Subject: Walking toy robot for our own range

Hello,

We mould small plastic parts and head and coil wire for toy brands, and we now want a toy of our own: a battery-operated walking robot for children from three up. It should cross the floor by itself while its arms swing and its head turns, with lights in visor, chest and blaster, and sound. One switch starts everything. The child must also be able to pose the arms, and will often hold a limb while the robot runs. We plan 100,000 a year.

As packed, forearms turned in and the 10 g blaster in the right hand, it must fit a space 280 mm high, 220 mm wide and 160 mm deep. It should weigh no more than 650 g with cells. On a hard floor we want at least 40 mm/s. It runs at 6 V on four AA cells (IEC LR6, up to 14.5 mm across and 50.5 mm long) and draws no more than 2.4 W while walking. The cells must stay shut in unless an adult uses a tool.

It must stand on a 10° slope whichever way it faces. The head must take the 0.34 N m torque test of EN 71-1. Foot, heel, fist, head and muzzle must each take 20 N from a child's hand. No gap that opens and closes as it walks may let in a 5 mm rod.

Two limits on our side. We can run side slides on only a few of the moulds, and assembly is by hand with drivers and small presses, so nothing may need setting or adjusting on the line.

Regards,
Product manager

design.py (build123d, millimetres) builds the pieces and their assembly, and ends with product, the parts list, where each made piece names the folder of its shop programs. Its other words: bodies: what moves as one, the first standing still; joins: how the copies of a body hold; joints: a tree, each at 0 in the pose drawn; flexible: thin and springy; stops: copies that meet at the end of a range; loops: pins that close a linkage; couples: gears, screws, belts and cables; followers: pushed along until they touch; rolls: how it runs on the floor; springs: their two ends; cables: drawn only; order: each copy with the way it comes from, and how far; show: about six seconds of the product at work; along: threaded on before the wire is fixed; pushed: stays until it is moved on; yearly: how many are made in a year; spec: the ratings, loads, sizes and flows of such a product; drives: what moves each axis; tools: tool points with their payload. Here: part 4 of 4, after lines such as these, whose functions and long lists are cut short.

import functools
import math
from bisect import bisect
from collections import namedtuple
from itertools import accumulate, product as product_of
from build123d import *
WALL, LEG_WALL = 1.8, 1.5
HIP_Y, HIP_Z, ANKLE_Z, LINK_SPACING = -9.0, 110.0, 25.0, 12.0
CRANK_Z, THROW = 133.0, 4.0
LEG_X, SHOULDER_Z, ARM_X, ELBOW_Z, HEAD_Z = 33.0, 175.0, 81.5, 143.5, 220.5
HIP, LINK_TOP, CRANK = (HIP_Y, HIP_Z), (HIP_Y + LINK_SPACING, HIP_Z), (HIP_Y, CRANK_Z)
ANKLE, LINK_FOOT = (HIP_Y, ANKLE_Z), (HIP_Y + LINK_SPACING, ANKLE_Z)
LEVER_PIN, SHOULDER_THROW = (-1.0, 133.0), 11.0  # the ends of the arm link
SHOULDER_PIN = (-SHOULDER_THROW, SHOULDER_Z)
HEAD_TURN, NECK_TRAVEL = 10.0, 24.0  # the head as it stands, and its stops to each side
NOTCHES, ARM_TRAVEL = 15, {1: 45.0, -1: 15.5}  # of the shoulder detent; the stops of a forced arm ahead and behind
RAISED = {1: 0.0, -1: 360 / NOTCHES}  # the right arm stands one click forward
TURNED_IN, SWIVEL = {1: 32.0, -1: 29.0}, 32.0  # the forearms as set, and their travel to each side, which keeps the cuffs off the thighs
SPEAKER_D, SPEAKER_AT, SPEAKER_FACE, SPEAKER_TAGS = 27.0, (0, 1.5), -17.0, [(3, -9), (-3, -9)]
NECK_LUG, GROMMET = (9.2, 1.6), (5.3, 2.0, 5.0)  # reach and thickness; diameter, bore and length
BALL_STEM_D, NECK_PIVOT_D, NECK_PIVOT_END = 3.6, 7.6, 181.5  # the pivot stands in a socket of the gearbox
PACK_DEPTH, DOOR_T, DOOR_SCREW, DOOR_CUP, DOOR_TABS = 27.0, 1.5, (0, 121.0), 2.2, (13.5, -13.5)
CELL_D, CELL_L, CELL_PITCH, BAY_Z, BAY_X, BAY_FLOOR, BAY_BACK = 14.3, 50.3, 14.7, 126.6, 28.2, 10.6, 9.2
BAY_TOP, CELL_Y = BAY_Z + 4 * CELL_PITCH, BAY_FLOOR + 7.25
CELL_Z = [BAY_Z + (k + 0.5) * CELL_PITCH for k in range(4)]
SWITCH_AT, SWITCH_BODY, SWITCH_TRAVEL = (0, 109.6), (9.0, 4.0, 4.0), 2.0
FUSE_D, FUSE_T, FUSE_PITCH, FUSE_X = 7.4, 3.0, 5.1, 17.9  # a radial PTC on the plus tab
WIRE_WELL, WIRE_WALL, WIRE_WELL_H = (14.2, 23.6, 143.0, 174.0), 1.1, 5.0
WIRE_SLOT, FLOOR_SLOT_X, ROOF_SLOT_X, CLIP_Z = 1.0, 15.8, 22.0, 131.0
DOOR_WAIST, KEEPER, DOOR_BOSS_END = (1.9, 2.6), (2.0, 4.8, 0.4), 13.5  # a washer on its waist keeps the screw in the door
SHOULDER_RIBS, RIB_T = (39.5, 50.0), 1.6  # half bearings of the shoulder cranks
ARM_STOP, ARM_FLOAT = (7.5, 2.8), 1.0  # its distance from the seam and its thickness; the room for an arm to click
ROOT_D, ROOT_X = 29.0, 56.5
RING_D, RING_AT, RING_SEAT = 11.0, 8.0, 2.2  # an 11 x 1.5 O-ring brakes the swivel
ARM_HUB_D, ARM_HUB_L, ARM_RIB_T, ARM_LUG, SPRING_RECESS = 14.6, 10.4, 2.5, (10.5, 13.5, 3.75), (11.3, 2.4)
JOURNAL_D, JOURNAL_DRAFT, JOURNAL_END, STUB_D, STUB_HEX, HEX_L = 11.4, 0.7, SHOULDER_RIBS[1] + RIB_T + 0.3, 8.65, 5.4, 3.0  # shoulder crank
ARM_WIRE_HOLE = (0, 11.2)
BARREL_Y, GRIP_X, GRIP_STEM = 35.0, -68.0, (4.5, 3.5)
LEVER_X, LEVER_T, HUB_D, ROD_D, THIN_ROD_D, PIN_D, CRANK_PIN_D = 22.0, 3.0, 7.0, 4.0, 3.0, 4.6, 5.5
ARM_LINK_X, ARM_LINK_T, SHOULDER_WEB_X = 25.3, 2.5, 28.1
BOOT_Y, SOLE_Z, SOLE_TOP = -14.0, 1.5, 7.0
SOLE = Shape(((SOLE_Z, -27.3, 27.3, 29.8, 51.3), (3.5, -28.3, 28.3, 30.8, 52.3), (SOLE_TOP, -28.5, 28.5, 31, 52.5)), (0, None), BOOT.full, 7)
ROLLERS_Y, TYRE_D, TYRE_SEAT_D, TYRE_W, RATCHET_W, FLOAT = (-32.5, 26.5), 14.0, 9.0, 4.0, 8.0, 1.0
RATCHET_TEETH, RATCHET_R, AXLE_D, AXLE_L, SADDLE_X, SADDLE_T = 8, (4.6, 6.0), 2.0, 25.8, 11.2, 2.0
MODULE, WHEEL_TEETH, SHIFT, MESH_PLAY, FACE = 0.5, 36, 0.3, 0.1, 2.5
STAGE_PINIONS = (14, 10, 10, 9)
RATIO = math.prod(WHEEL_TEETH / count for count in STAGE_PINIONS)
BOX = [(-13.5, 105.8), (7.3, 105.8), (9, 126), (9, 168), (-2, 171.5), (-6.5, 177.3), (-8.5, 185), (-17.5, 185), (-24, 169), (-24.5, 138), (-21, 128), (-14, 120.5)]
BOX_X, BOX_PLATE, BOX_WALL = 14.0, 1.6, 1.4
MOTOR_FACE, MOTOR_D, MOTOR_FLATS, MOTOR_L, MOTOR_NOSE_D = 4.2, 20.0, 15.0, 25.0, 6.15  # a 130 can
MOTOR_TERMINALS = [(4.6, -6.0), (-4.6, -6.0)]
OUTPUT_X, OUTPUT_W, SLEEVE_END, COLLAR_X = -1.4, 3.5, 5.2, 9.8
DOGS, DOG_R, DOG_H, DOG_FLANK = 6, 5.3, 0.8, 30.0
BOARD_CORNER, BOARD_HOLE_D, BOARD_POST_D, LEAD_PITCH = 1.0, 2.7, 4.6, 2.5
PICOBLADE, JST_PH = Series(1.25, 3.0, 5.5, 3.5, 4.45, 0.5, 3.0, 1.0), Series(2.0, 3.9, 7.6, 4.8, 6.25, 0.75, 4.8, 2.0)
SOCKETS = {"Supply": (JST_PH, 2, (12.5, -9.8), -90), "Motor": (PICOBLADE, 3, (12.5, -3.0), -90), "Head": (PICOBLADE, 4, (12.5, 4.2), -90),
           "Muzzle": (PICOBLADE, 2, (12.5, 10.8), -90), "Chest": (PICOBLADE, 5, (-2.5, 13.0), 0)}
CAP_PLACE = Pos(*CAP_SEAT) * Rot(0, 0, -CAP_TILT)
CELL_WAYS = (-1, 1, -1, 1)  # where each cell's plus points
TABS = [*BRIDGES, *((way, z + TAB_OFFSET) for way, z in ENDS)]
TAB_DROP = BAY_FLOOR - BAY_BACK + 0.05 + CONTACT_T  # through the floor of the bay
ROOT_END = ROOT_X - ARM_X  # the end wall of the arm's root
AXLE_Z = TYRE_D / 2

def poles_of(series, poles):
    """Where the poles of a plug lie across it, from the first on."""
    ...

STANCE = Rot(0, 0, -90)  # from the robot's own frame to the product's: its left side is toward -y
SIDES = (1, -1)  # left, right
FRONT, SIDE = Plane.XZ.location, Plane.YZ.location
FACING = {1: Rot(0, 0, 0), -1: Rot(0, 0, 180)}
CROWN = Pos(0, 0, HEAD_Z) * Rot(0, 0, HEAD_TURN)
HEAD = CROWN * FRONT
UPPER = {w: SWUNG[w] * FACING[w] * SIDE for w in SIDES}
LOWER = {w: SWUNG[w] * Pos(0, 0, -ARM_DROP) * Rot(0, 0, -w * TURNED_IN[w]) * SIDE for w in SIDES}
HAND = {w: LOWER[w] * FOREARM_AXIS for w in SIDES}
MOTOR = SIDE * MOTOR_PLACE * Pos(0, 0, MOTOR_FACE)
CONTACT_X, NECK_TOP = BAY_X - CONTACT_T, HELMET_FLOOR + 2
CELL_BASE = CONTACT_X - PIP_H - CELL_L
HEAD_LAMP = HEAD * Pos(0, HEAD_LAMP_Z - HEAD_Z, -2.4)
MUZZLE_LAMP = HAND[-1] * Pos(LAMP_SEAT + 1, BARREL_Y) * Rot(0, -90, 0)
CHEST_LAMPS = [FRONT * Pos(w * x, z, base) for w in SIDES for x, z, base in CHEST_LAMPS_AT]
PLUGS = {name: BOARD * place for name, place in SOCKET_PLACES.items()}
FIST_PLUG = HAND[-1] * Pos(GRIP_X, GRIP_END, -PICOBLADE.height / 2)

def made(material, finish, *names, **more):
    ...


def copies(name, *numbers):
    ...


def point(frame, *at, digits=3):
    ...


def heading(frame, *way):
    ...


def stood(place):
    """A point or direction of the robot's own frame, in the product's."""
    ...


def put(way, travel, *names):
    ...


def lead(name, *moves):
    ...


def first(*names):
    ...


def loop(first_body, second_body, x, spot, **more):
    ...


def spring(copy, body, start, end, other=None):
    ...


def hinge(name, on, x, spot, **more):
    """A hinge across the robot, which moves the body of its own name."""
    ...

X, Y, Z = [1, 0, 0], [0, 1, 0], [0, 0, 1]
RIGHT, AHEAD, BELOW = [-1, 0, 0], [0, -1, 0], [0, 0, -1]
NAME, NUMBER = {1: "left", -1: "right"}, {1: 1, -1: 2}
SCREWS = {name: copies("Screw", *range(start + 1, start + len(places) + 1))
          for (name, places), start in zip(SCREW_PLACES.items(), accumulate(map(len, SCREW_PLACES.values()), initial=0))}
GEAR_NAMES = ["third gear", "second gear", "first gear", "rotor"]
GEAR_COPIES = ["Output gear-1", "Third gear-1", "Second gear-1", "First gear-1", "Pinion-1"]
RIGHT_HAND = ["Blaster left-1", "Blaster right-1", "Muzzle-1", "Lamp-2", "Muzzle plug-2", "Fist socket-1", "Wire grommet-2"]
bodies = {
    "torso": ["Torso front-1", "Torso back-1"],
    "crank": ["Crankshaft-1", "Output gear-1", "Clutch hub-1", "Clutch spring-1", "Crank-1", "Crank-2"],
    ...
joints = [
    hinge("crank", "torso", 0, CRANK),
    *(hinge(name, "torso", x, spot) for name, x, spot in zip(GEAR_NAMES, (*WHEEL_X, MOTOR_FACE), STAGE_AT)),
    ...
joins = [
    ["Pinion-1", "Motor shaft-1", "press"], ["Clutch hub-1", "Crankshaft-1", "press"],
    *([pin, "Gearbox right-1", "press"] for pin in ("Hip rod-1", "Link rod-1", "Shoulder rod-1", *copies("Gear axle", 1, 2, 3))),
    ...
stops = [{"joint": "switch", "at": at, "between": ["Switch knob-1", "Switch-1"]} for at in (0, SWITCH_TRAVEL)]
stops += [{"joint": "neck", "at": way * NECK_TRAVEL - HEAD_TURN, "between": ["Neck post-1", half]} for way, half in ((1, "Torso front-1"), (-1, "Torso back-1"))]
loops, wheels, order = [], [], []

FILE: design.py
for w in SIDES:
    side, n, out, inward = NAME[w], NUMBER[w], [w, 0, 0], [-w, 0, 0]
    Side, forearm_out, forearm_in = side.capitalize(), heading(LOWER[w], 0, 0, w), heading(LOWER[w], 0, 0, -w)
    lever, pins, leg_screws = f"{Side} leg lever-1", copies("Ankle pin", 2 * n - 1, 2 * n), copies("Leg screw", 2 * n - 1, 2 * n)
    ring, swivel = f"Friction ring-{n}", sorted((w * (TURNED_IN[w] - SWIVEL), w * (TURNED_IN[w] + SWIVEL)))
    click = [RAISED[w] - way * ARM_TRAVEL[way] for way in (1, -1)]
    bodies.update({
        f"{side} hip": [lever, pins[0], f"{Side} leg outer-1", f"{Side} leg inner-1", f"Knee pad-{n}", f"Side pad-{n}", *leg_screws],
        f"{side} levelling link": [f"Levelling link-{n}", pins[1]],
        f"{side} ankle": [f"Sole-{n}", f"Boot-{n}", f"Toe ornament-{n}", *SCREWS[f"{side} sole"]],
        f"{side} shoulder": [f"Shoulder crank-{n}", f"Detent-{n}", f"Detent spring-{n}", f"Detent screw-{n}", f"Flanged screw-{n}", *["Neck fork-1"] * (w > 0)],
        f"{side} arm": [f"Upper arm inner-{n}", f"Upper arm outer-{n}", *SCREWS[f"{side} arm"]],
        f"{side} arm link": [f"Arm link-{n}"],
        f"{side} elbow": [f"{Side} forearm outer-1", f"{Side} forearm inner-1", ring, *SCREWS[f"{side} forearm"], *(["Forearm guard-1"] if w > 0 else RIGHT_HAND)],
    })
    joints += [
        hinge(f"{side} hip", "torso", w * (LEVER_X + LEVER_T), HIP),
        hinge(f"{side} ankle", f"{side} hip", w * LEG_X, ANKLE),
        hinge(f"{side} levelling link", "torso", w * LEG_X, LINK_TOP),
        hinge(f"{side} shoulder", "torso", w * sum(SHOULDER_RIBS) / 2, (0, SHOULDER_Z)),
        hinge(f"{side} arm link", f"{side} shoulder", w * (ARM_LINK_X + ARM_LINK_T / 2), SHOULDER_PIN),
        # By hand the arm rides inward over its dogs and clicks from the hanging notch into the raised one; its lug meets the torso before the cuff meets the thigh.
        hinge(f"{side} arm", f"{side} shoulder", w * (ROOT_X + ARM_HUB_L), (0, SHOULDER_Z), type="turn-slide", range={"slide": sorted((0, -w * ARM_FLOAT)), "turn": click},
              after={f"{side} arm.slide": -w * DOG_H}, holds_by=[f"Upper arm inner-{n}", f"Detent-{n}"]),
        {"name": f"{side} elbow", "type": "hinge", "on": f"{side} arm", "moves": f"{side} elbow", "at": point(STANCE * LOWER[w], 0, WALL / 2, 0),
         "axis": heading(STANCE * LOWER[w], *Y), "range": swivel, "holds_by": [ring, f"Upper arm outer-{n}"]},
    ]
    stops += [{"joint": f"{side} elbow", "at": w * (TURNED_IN[w] + way * SWIVEL), "between": [f"{Side} forearm {half}-1", f"Upper arm {half}-{n}"]}
              for way, half in ((-1, "inner"), (1, "outer"))]
    stops += [{"joint": f"{side} arm.turn", "at": at, "between": [f"Upper arm inner-{n}", half]} for at, half in zip(click, ("Torso front-1", "Torso back-1"))]
    loops += [
        loop(f"{side} hip", "crank", w * (LEVER_X + LEVER_T / 2), (HIP_Y, CRANK_Z + w * THROW), type="slot", along=Z),
        loop(f"{side} levelling link", f"{side} ankle", w * LEG_X, LINK_FOOT),
        loop(f"{side} arm link", f"{side} hip", w * (ARM_LINK_X + ARM_LINK_T / 2), LEVER_PIN),
    ]
    joins += [
        [f"Crank-{n}", "Crankshaft-1", "press"], [pins[0], lever, "press"], [pins[1], f"Levelling link-{n}", "press"],
        [f"Knee pad-{n}", f"{Side} leg outer-1", "glue"], [f"Side pad-{n}", f"{Side} leg outer-1", "glue"], [f"Toe ornament-{n}", f"Boot-{n}", "glue"],
        [f"Ear cap-{n}", "Helmet front-1", "glue"], [ring, f"{Side} forearm outer-1", "press"],
        *([lamp, f"Gearbox {side}-1", "glue"] for lamp in copies("Chest lamp", 2 * n - 1, 2 * n)),
        *([name, "Torso front-1", "glue"] for name in (f"Chest lens {side}-1", f"Belly panel {side}-1", f"Shoulder cap-{n}", f"Shoulder disc-{n}")),
    ]
    rollers = [f"{side} {where} roller" for where in ("front", "rear")]
    for name, y, k in zip(rollers, ROLLERS_Y, (2 * n - 1, 2 * n)):
        tyres = copies("Tyre", 2 * k - 1, 2 * k)
        bodies[name] = [f"Roller-{k}", f"Roller axle-{k}", *tyres]
        # Dragged ahead, the roller lies at the back of its slots and turns; pushed back, it floats forward onto the pawl and locks.
        joints.append(hinge(name, f"{side} ankle", w * LEG_X, (y, AXLE_Z), type="turn-slide", axis=stood(AHEAD), about=stood(X), range={"slide": [0, FLOAT]}))
        joins += [[copy, f"Roller-{k}", "press"] for copy in (f"Roller axle-{k}", *tyres)]
        wheels.append([f"{name}.turn", tyres[0]])
        order.append({"group": name, "steps": [first(f"Roller-{k}"), put(X, 30, f"Roller axle-{k}"), put(X, 12, tyres[0]), put(RIGHT, 12, tyres[1])]})
    order += [
        {"group": f"{side} lever", "steps": [first(lever), put(out, 30, pins[0])]},
        {"group": f"{side} link", "steps": [first(f"Levelling link-{n}"), put(out, 30, pins[1])]},
        {"group": f"{side} leg", "steps": [
            first(f"Sole-{n}"), *(put(Z, 35, f"@{name}") for name in (*rollers, f"{side} link", f"{side} lever")),
            lead(f"Boot-{n}", [0, 0, 26], [-w * 2.8, 0, 0], [0, 0, 115]), put(BELOW, 25, *SCREWS[f"{side} sole"]), put(AHEAD, 15, f"Toe ornament-{n}"),
            put(inward, 35, f"{Side} leg inner-1"), put(out, 45, f"{Side} leg outer-1"), put(out, 40, leg_screws[0]), put(inward, 25, leg_screws[1]),
            put(AHEAD, 10, f"Knee pad-{n}"), put(out, 10, f"Side pad-{n}")]},
        {"group": f"{side} forearm", "steps": [
            first(f"{Side} forearm outer-1"), *[put(forearm_in, 10, "Wire grommet-2", "Fist socket-1")] * (w < 0),
            put(forearm_in, 25, f"{Side} forearm inner-1"), put(forearm_in, 25, *SCREWS[f"{side} forearm"]),
            put(heading(LOWER[w], *Y), 10, ring), *[put(forearm_out, 20, "Forearm guard-1")] * (w > 0)]},
        {"group": f"{side} arm", "steps": [
            first(f"Shoulder crank-{n}"), *(put(out, 30, f"{name}-{n}") for name in ("Detent spring", "Upper arm inner", "Detent", "Detent screw")),
            put(out, 60, f"@{side} forearm"), put(out, 25, f"Upper arm outer-{n}"), put(inward, 25, *SCREWS[f"{side} arm"]),
            put(inward, 10, f"Arm link-{n}"), put(inward, 10, f"Flanged screw-{n}"), *[put(inward, 20, "Neck fork-1")] * (w > 0)]},
    ]

across_hand, nape, face, left_ear, right_ear = heading(HAND[-1], *Z), *(heading(CROWN, *way) for way in (Y, AHEAD, X, RIGHT))
order += [
    {"group": "motor", "steps": [first("Motor-1", "Motor shaft-1"), put(X, 10, "Pinion-1")]},
    {"group": "clutch", "steps": [first("Crankshaft-1"), *(put(RIGHT, 40, name) for name in ("Clutch spring-1", "Output gear-1", "Clutch hub-1"))]},
    {"group": "board", "steps": [first("Board-1"), put(X, 10, *(f"{name} socket-1" for name in SOCKETS))]},
    {"group": "gearbox", "steps": [
        first("Gearbox right-1"), put(X, 30, *copies("Gear axle", 1, 2, 3)), put(X, 40, "@motor"), put(X, 40, "@clutch"), *(put(X, 25, name) for name in GEAR_COPIES[1:4]),
        put(X, 30, "Gearbox left-1"), put(RIGHT, 25, *SCREWS["gearbox"]), put(X, 12, "Crank-1"), put(RIGHT, 12, "Crank-2"),
        put(RIGHT, 80, "Hip rod-1", "Link rod-1", "Shoulder rod-1"), put(X, 10, "@board"), put(X, 10, *copies("Flanged screw", 3, 4)),
        put(X, 10, *copies("Chest lamp", 1, 2)), put(RIGHT, 10, *copies("Chest lamp", 3, 4)), put(Z, 6, "Chest plug-1"), put(Y, 10, "Motor plug-1")]},
    {"group": "neck", "steps": [first("Neck post-1"), put(BELOW, 22, "Wire grommet-1"), put(nape, 15, "Lamp-1")]},
    {"group": "face", "steps": [first("Helmet front-1"), put(nape, 30, "Visor-1")]},
    {"group": "skull", "steps": [first("Helmet back-1"), put(face, 25, "Speaker-1")]},
    {"group": "head", "steps": [first("@face"), put(nape, 20, "@neck"), put(nape, 20, "@skull"), put(nape, 25, *SCREWS["helmet"]),
                                put(Z, 20, "Crest-1"), put(left_ear, 10, "Ear cap-1"), put(right_ear, 10, "Ear cap-2")]},
    {"group": "muzzle", "steps": [first("Muzzle-1"), put(heading(HAND[-1], 1, 0, 0), 20, "Lamp-2")]},
    {"group": "blaster", "steps": [first("Blaster right-1"), put(across_hand, 15, "@muzzle"), put(across_hand, 15, "Muzzle plug-2"),
                                   put(across_hand, 15, "Blaster left-1")]},
    {"group": "chest", "steps": [first("Torso front-1"), put(Y, 40, "Chest lens left-1", "Chest lens right-1"),
                                 put(AHEAD, 35, "Belly panel left-1", "Belly panel right-1"), put(AHEAD, 20, "Shoulder disc-1", "Shoulder disc-2")]},
    *({"group": f"contact {k + 1}", "steps": [first(plate), put([CELL_WAYS[k], 0, 0], 8, f"Cell spring-{k + 1}")]}
      for k, plate in enumerate(["End contact-1", *copies("Bridge contact", 1, 2, 3)])),
    {"group": "back", "steps": [first("Torso back-1"), *(put(Y, 25, f"@contact {k}") for k in (1, 2, 3, 4)), put(Y, 25, "End contact-2"),
                                put(AHEAD, 20, "Fuse-1"), put(AHEAD, 30, "Switch-1", "Switch knob-1"), put(AHEAD, 25, *copies("Switch screw", 1, 2))]},
    # Legs and arms hang on the rods of the gearbox and the head stands in its socket, so the chassis is plugged up and tried before it is laid into the chest.
    {"group": "chassis", "steps": [first("@gearbox"), put(X, 45, "@left leg"), put(RIGHT, 45, "@right leg"), put(X, 60, "@left arm"), put(RIGHT, 60, "@right arm"),
                                   put(Z, 20, "@head"), put(Y, 10, "Head plug-1", "Muzzle plug-1")]},
    first("@chest"), lead("@chassis", [0, 30, 0], [0, 0, -160]), put(Y, 20, "Supply plug-1"), put(Y, 40, "@back"), put(Y, 35, *SCREWS["torso"]),
    *(put(heading(FACING[w] * FRONT * CAP_PLACE, 0, 1, 0), 20, f"Shoulder cap-{NUMBER[w]}") for w in SIDES),
    lead("@blaster", heading(HAND[-1], 0, 10.4, 0), heading(HAND[-1], -80, 0, 0)),  # its stem plugs into the fist
    put(Y, 25, *copies("Cell", 1, 2, 3, 4)),
    put(Y, 10, "Retaining washer-1"),  # the door screw's first tightening pushes it onto the waist, and it stays there
    {**lead("Battery door-1", [0, 0.9, -4], [0, 20, 0]), "turn": {"at": stood([0, PACK_DEPTH - DOOR_T, BAY_TOP + 1]), "axis": stood(X), "angle": 12}},
    put(Y, 15, "Door screw-1"),
]

THICK, THIN = 1.0, 0.7  # UL 1571 hook-up wire, 26 and 30 AWG


def wire(d, colour, *stretches):
    """Each stretch: a body, a frame, and points in that frame; a point may carry its direction."""
    through = [[body, point(STANCE * frame, *spot[:3]), *(heading(STANCE * frame, *way) for way in spot[3:])] for body, frame, spots in stretches for spot in spots]
    return {"d": d, "finish": f"{colour} plastic", "through": through}


def inside(*spots):
    return ("torso", Pos(), spots)


def into(name, pole):
    """The end of a lead in its plug on the board."""
    series, poles = SOCKETS[name][:2]
    return ("torso", PLUGS[name], [(poles_of(series, poles)[pole - 1], series.grip, series.height / 2, AHEAD)])


def down_the_well(name, pole, lane):
    """From the end of the gutter down behind the plugs, and into one of them."""
    z = point(PLUGS[name], poles_of(*SOCKETS[name][:2])[pole - 1], 0, 0)[2]
    way_down = [(lane, 6.5, 166.6, BELOW), (lane / 2 + 10.5, 6.7, z + 3.3, BELOW)] if z < 160 else [(lane, 6.5, 168, BELOW)]
    return [inside(*way_down), into(name, pole)]


def along_gutter(start, y, z):
    return inside((start, y, z, X), (BOX_X - 0.5, y, z, X))


def through_neck(x, y, pole):
    """From the head down the neck, behind the shoulder rod into the gutter, and to the head's plug."""
    step = 0.8 * (pole - 2.5)
    return [("head", Rot(0, 0, HEAD_TURN), [(0.4 * x, 0.4 * y, z, BELOW) for z in (NECK_TOP + 0.5, NECK_TOP - GROMMET[2])]),
            inside((x, y, NECK_PIVOT_END + 1.5, BELOW), (step, 2.6, 179.2), (step, 4, 175.6, BELOW), (step + 2.6, 4.1, 172.2, X)),
            along_gutter(9, 5.4 + step, 172.1), *down_the_well("Head", pole, 17.6 + step)]


def over_gearbox(y):
    top = BOX[7][1] + 0.5
    return inside((1 - BOX_X, y, top, X), (BOX_X - 1, y, top, X))


def lamp_lead(number, anode, way, at=-3.7):
    """On a lead of a chest lamp; the anodes lie outward."""
    return ("torso", CHEST_LAMPS[number - 1], [((1 if (number < 3) == anode else -1) * LEAD_PITCH / 2, 0, at, (0, way, 0))])


def service_loop(y, radius, pole):
    """Through the floor of the well, round its top and down into the supply plug: 40 of slack, with which the back shell is laid aside."""
    middle, layer_y = sum(WIRE_WELL[:2]) / 2, BAY_BACK - 1.65
    return [inside((FLOOR_SLOT_X, y, WIRE_WELL[2] - 1.2, Z), (FLOOR_SLOT_X, y, WIRE_WELL[2] + 0.5, Z), (middle - radius, layer_y, 150, Z), (middle - radius, layer_y, 164, Z),
                   (middle, layer_y, 164 + radius, X), (middle + radius, layer_y, 164, BELOW), (middle + radius, layer_y, 153, BELOW)), into("Supply", pole)]


def from_switch(pin, y):
    """From a pin of the switch, past the gearbox, and up through the clip."""
    return inside((pin * LEAD_PITCH, 12.2, SWITCH_AT[1], Z), (3 + 2 * pin, 12, 116.5 - pin), (12, 11.6, 119.2 - pin), (BOX_X + 0.9, y + 0.8, 122.4 - pin / 2),
                  (BOX_X + 0.9, y, 125.6, Z), (FLOOR_SLOT_X, y, CLIP_Z - 1.2, Z), (FLOOR_SLOT_X, y, CLIP_Z + 1.2, Z))


# One rail: four AA cells in series, 6 V, 0.4 A walking and 0.9 A stalled. It runs from the plus tab through a resettable fuse, which guards every lead,
# and the slide switch, which is the only stop, to the supply plug (2 A, 26 AWG); a diode on the board guards against reversed cells.
# Motor: straight from the rail, motor plug (1 A), 26 AWG. Voice chip: 4.9 V behind a second diode. Three transistors drive, by 30 AWG, the speaker (head plug),
# the lamps of visor (head plug) and muzzle (muzzle plugs), and the four chest lamps (chest plug, common cathode); each lamp has its own resistor.
# The leads to the muzzle have 10 of slack at the shoulder
WALL_Y = [BAY_BACK - 0.6 - 1.05 * k for k in range(3)]  # where the supply leads lie in the slots, one on the other
cables = [
    wire(THICK, "red", from_switch(0, WALL_Y[0]),
         inside((FLOOR_SLOT_X, WALL_Y[0], WIRE_WELL[2] + 0.5, Z), (ROOF_SLOT_X, WALL_Y[0], WIRE_WELL[3] - 2, Z), (ROOF_SLOT_X, WALL_Y[0], TABS[-1][1] - FUSE_PITCH, Z))),
    wire(THICK, "yellow", from_switch(1, WALL_Y[1]), *service_loop(WALL_Y[1], 4.05, 1)),
    wire(THICK, "black", inside((BAY_X - 2.4, BAY_FLOOR - TAB_DROP - THICK / 2, TABS[-2][1], RIGHT), (20.5, 8.3, TABS[-2][1] - 0.5, RIGHT)), *service_loop(WALL_Y[2], 3, 2)),
    wire(THIN, "black", lamp_lead(2, False, -1), into("Chest", 1)),
    wire(THIN, "black", lamp_lead(1, False, 1), lamp_lead(2, False, 1, -2.5)),
    wire(THIN, "black", lamp_lead(3, False, 1), lamp_lead(4, False, 1, -2.5)),
    wire(THIN, "black", lamp_lead(4, False, 1), over_gearbox(-11.5), lamp_lead(2, False, -1)),
    wire(THIN, "red", lamp_lead(4, True, 1), inside((-18, -10.9, 187.2, X)), over_gearbox(-10.6), inside((16.4, -10.6, 182, BELOW)), into("Chest", 2)),
    wire(THIN, "red", lamp_lead(3, True, 1), inside((-16.2, -12.6, 182, Z)), over_gearbox(-12.4), inside((16.2, -12.4, 182, BELOW)), into("Chest", 3)),
    wire(THIN, "red", lamp_lead(2, True, -1), into("Chest", 4)),
    wire(THIN, "red", lamp_lead(1, True, 1), inside((21.3, -17.4, 173.8)), into("Chest", 5)),
]
for way, colour, pole in ((-1, "red", 1), (1, "black", 2)):
    terminal, across_plug = point(MOTOR, *MOTOR_TERMINALS[way > 0], -MOTOR_L - 2.6), poles_of(*SOCKETS["Muzzle"][:2])[pole - 1]
    cables += [
        wire(THICK, colour, inside((*terminal, Y), (-22.6, 2 + way, terminal[2] + 2), (-18, 5.6 + way / 2, 169 - way / 2)),
             along_gutter(1 - BOX_X, 6.3 + 0.55 * way, 169.9), *down_the_well("Motor", 2 * pole - 1, 16.6 + way / 2)),
        wire(THIN, "white", ("head", HEAD, [(way * SPEAKER_TAGS[0][0], SPEAKER_AT[1] + SPEAKER_TAGS[0][1], SPEAKER_FACE + 3, Z), (way * 2, -12.5, -6)]),
             *through_neck(way * 1.1, 1.1, pole)),
        wire(THIN, colour, ("head", HEAD_LAMP, [(way * LEAD_PITCH / 2, 0, -3.7, (0, -1, 0)), (way * LEAD_PITCH / 2, -8, -1)]),
             *through_neck(way * 0.4, -0.6, pole + 2)),
        wire(THIN, colour, ("right elbow", MUZZLE_LAMP, [(way * LEAD_PITCH / 2, 0, -3.8, BELOW)]),
             ("right elbow", HAND[-1], [(-71, 32.5, way / 2), (GRIP_X, 24, way / 2, AHEAD)]),
             ("right elbow", FIST_PLUG, [(across_plug, y, PICOBLADE.height / 2, AHEAD) for y in (6, PICOBLADE.grip)])),
        wire(THIN, colour, ("right elbow", FIST_PLUG, [(across_plug, y - PICOBLADE.depth, PICOBLADE.height / 2, AHEAD) for y in (0, -1.5)]),
             ("right elbow", HAND[-1], [(-63, -1.5, way / 2, X), (-40, 0, way / 2), (-10, 2, way / 2)]),
             ("right elbow", LOWER[-1], [(0, y, way * 0.42, Y) for y in (1, RING_AT + 2)]),
             ("right arm", UPPER[-1], [(way / 2, -12, 0, Y), (way / 2, 6, -3.5), (way * 0.45, ARM_WIRE_HOLE[1], ROOT_END + 14, BELOW),
                                       (way * 0.45, ARM_WIRE_HOLE[1], ROOT_END - 0.4, BELOW)]),
             inside((-50, 4 + way / 2, 183.8), (-44, 3.5 + way / 2, 183.2, X), (-30, 5 + way / 2, 183, X), (-20, 5 + way / 2, 177)),
             along_gutter(1 - BOX_X, 5.2 + 0.4 * way, 171.1), inside((18.4, 6.2, 170.2 + way / 2)), into("Muzzle", pole)),
    ]

STROKE = 2 * (HIP_Z - ANKLE_Z) * THROW / (CRANK_Z - HIP_Z)  # of each foot
LOST = FLOAT / 2 * (TYRE_D + AXLE_D) / AXLE_D + math.pi * TYRE_D / RATCHET_TEETH / 2  # until a roller has run onto its pawl
STRIDE = round(2 * (STROKE - LOST))  # the advance in one turn of the crank
DOOR_THREAD = [{"male": True, "d": 2.6, "pitch": -1.1, "from": [0, 0, -DOOR_WAIST[1]], "to": [0, 0, -9]}]
FLANGED = {length: {"bought": f"flanged pan-head screw for plastics 2.3 x {length}", "finish": "zinc steel", "material": "steel", "grams": grams,
                    "threads": [{"male": True, "d": 2.3, "pitch": -1.0, "from": [0, 0, 0], "to": [0, 0, -length]}]} for length, grams in ((6, 0.35), (4, 0.3))}
MAKES = {PICOBLADE: ("Molex PicoBlade 1.25", "1 A"), JST_PH: ("JST PH 2.0", "2 A")}
CONNECTORS = {f"{name} {half}": {"bought": f"{MAKES[series][0]} {kind}, {poles} poles, {MAKES[series][1]}", "finish": "#f0eee4 plastic", "material": "PA6", "grams": 0.1}
              for name, (series, poles, _, _) in SOCKETS.items() for half, kind in (("socket", "right-angle socket"), ("plug", "crimp plug"))}
HAND_FORCE = 20
MOTOR_TORQUE, MOTOR_RPM, EFFICIENCY, CLUTCH_SLIP = 0.001, 8400, 0.66, 0.15  # torques in N m
CRANK_TORQUE = MOTOR_TORQUE * RATIO * EFFICIENCY
MOTOR_NAME, SWITCH_NAME = "brushed DC motor 130, 6 V 0.3 A, 8400 rpm at 1 mN m, knurled shaft", "slide switch SS12, 1 A 30 V"

product = {
    "name": "Walking toy robot",
    "yearly": 100000,
    "pieces": {
        **made("ABS", "#f8f8fb plastic", "Torso front", "Torso back", "Battery door", "Helmet front", "Helmet back", "Upper arm outer", "Upper arm inner",
               "Left forearm outer", "Left forearm inner", "Right forearm outer", "Right forearm inner",
               "Left leg outer", "Left leg inner", "Right leg outer", "Right leg inner", "Boot"),
        **made("ABS", "black plastic", "Belly panel left", "Belly panel right", "Shoulder cap", "Shoulder disc", "Crest", "Ear cap", "Forearm guard",
               "Blaster left", "Blaster right", "Knee pad", "Side pad", "Sole", "Toe ornament"),
        **made("ABS", "#e8dfc0 plastic", "Gearbox left", "Gearbox right"),
        # The windows are tinted deep blue; the lamps shine through them.
        **made("PC", "#0f2bbd plastic", "Visor", "Chest lens left", "Chest lens right", "Muzzle"),
        **made("acetal (POM)", "#f0eee4 plastic", "Neck fork", "Shoulder crank", "Arm link", "Roller",
               "Pinion", "First gear", "Second gear", "Third gear", "Output gear", "Clutch hub", "Crank", "Detent"),
        # Both bars of each leg are of one plastic, so that damp and warmth leave the soles level.
        **made("acetal (POM)", "#f0eee4 plastic", "Left leg lever", "Right leg lever", "Levelling link"),
        **made("PA6", "#f0eee4 plastic", "Neck post"),
        **made("rubber NR", "black rubber", "Tyre"),
        **made("bolt steel 23MnB4", "nickel", "Crankshaft", "Hip rod", "Link rod"),
        **made("cold-heading steel C10C", "nickel", "Ankle pin", "Roller axle", "Gear axle", "Shoulder rod"),
        **made("spring steel", "steel", "Clutch spring", "Detent spring"),
        **made("spring steel", "nickel", "Cell spring"),
        **made("steel DC01", "nickel", "Bridge contact", "End contact", set=True),
        **made("FR4", "green plastic", "Board"),
        "Motor": {"bought": MOTOR_NAME, "finish": "zinc steel", "material": "steel", "grams": 16},
        "Motor shaft": {"bought": MOTOR_NAME, "finish": "steel", "material": "steel", "grams": 1},
        "Switch": {"bought": SWITCH_NAME, "finish": "nickel", "material": "steel", "grams": 0.4},
        "Switch knob": {"bought": SWITCH_NAME, "finish": "black plastic", "material": "acetal (POM)", "grams": 0.1},
        "Speaker": {"bought": "speaker 27 mm 32 ohm 0.5 W", "finish": "black plastic", "material": "ABS", "grams": 5},
        "Wire grommet": {"bought": "rubber cable grommet 5.3 x 2 x 5", "finish": "black rubber", "material": "rubber", "grams": 0.1},
        "Friction ring": {"bought": "ORING 11x1.5"},
        "Retaining washer": {"bought": "nylon retaining washer 2 x 4.8 x 0.4", "finish": "white plastic", "material": "PA6", "grams": 0.01, "flexible": True},
        "Cell": {"bought": "CELL AA", "grams": 23},
        "Lamp": {"bought": "LED 5"},
        "Chest lamp": {"bought": "LED 3"},
        "Screw": {"bought": "TAPPING 2.6x10"},
        "Detent screw": {"bought": "TAPPING 2.6x10"},
        "Leg screw": {"bought": "TAPPING 2.6x12"},
        "Door screw": {"bought": "captive pan-head screw for plastics 2.6 x 9", "finish": "zinc steel", "material": "steel", "grams": 0.5, "threads": DOOR_THREAD},
        "Flanged screw": FLANGED[6],
        "Switch screw": FLANGED[4],
        **CONNECTORS,
        "Fist socket": {**CONNECTORS["Muzzle socket"], "bought": "Molex PicoBlade 1.25 wire socket, 2 poles, 1 A"},
        "Fuse": {"bought": "resettable PTC fuse, radial, 0.5 A hold, 30 V", "finish": "#d9a520 plastic", "material": "PA6", "grams": 0.2},
    },
    "bodies": bodies,
    "joins": joins,
    "joints": joints,
    "stops": stops,
    "loops": loops,
    "followers": [{"joint": "neck", "between": ["Neck post-1", "Neck fork-1"], "pushed": True}],
    "couples": [{"follows": name, "drive": drive, "ratio": -WHEEL_TEETH / count, "between": [GEAR_COPIES[k + 1], GEAR_COPIES[k]]}
                for k, (name, drive, count) in enumerate(zip(GEAR_NAMES, ["crank", *GEAR_NAMES], STAGE_PINIONS))],
    # The clutch limits the peak. Without a brake, the friction of the gear train holds the pose.
    "drives": [{"joint": "crank", "by": ["Motor-1", "Motor shaft-1"], "rated": round(CRANK_TORQUE, 3), "peak": CLUTCH_SLIP,
                "speed": round(MOTOR_RPM / RATIO * 360 / 60), "brake": False}],
    "springs": [
        spring("Clutch spring-1", "crank", [SLEEVE_END, *CRANK], [COLLAR_X, *CRANK]),
        *(spring(f"Cell spring-{k + 1}", "torso", [-w * CONTACT_X, CELL_Y, z], [w * CELL_BASE, CELL_Y, z]) for k, (w, z) in enumerate(zip(CELL_WAYS, CELL_Z))),
        *(spring(f"Detent spring-{NUMBER[w]}", f"{NAME[w]} shoulder", *([w * x, 0, SHOULDER_Z] for x in (JOURNAL_END, ROOT_X + SPRING_RECESS[1])), f"{NAME[w]} arm")
          for w in SIDES),
    ],
    "rolls": {"along": stood(AHEAD), "wheels": wheels},
    "tools": [{"on": "Right forearm outer-1", "at": point(STANCE * HAND[-1], GRIP_X, 0, 0), "payload_kg": 0.01}],  # the blaster is the only payload
    "cables": cables,
    "order": order,
    "show": [
        {"move": {"left elbow": 24, "right elbow": -24}, "seconds": 0.8},
        {"move": {"switch": SWITCH_TRAVEL}, "seconds": 0.3},
        {"light": True, "seconds": 0.4},
        {"move": {"crank": 5 * 360, "roll": 5 * STRIDE}, "seconds": 5, "steady": True},
    ],
    "spec": {
        "grams": 492, "size": [None, None, 250], "volts": 6, "watts": 2.4,  # a robot of 400 g, and four cells
        "work": [{"drive": "crank", "by": "motor", "out": f"{NAME[w]} hip", "travel": 19.5, "newtons": 50, "rated": round(1000 * CRANK_TORQUE)} for w in SIDES],
        # The torque test of EN 71-1 on the head, the clutch's slip, and a child's hand on foot, heel, fist, head and muzzle
        "loads": [
            {"joint": "neck", "newton_metres": 0.34}, {"joint": "crank", "newton_metres": CLUTCH_SLIP},
            *({"on": "Boot-1", "newtons": HAND_FORCE, "way": stood(way), "at": stood([LEG_X, BOOT_Y, ANKLE_Z])} for way in (X, Y)),
            {"on": "Sole-1", "newtons": HAND_FORCE, "way": Z, "at": stood([LEG_X, BOOT_Y + SOLE.rows[0][4], SOLE_Z])},
            *({"on": copy, "newtons": HAND_FORCE, "way": stood(X), "at": point(STANCE * frame, *spot)}
              for copy, frame, spot in (("Left forearm outer-1", HAND[1], (GRIP_X, 0, 10)), ("Helmet front-1", HEAD, (0, 15, 20)),
                                        ("Muzzle-1", HAND[-1], (-110, BARREL_Y, 0)))),
        ],
    },
}
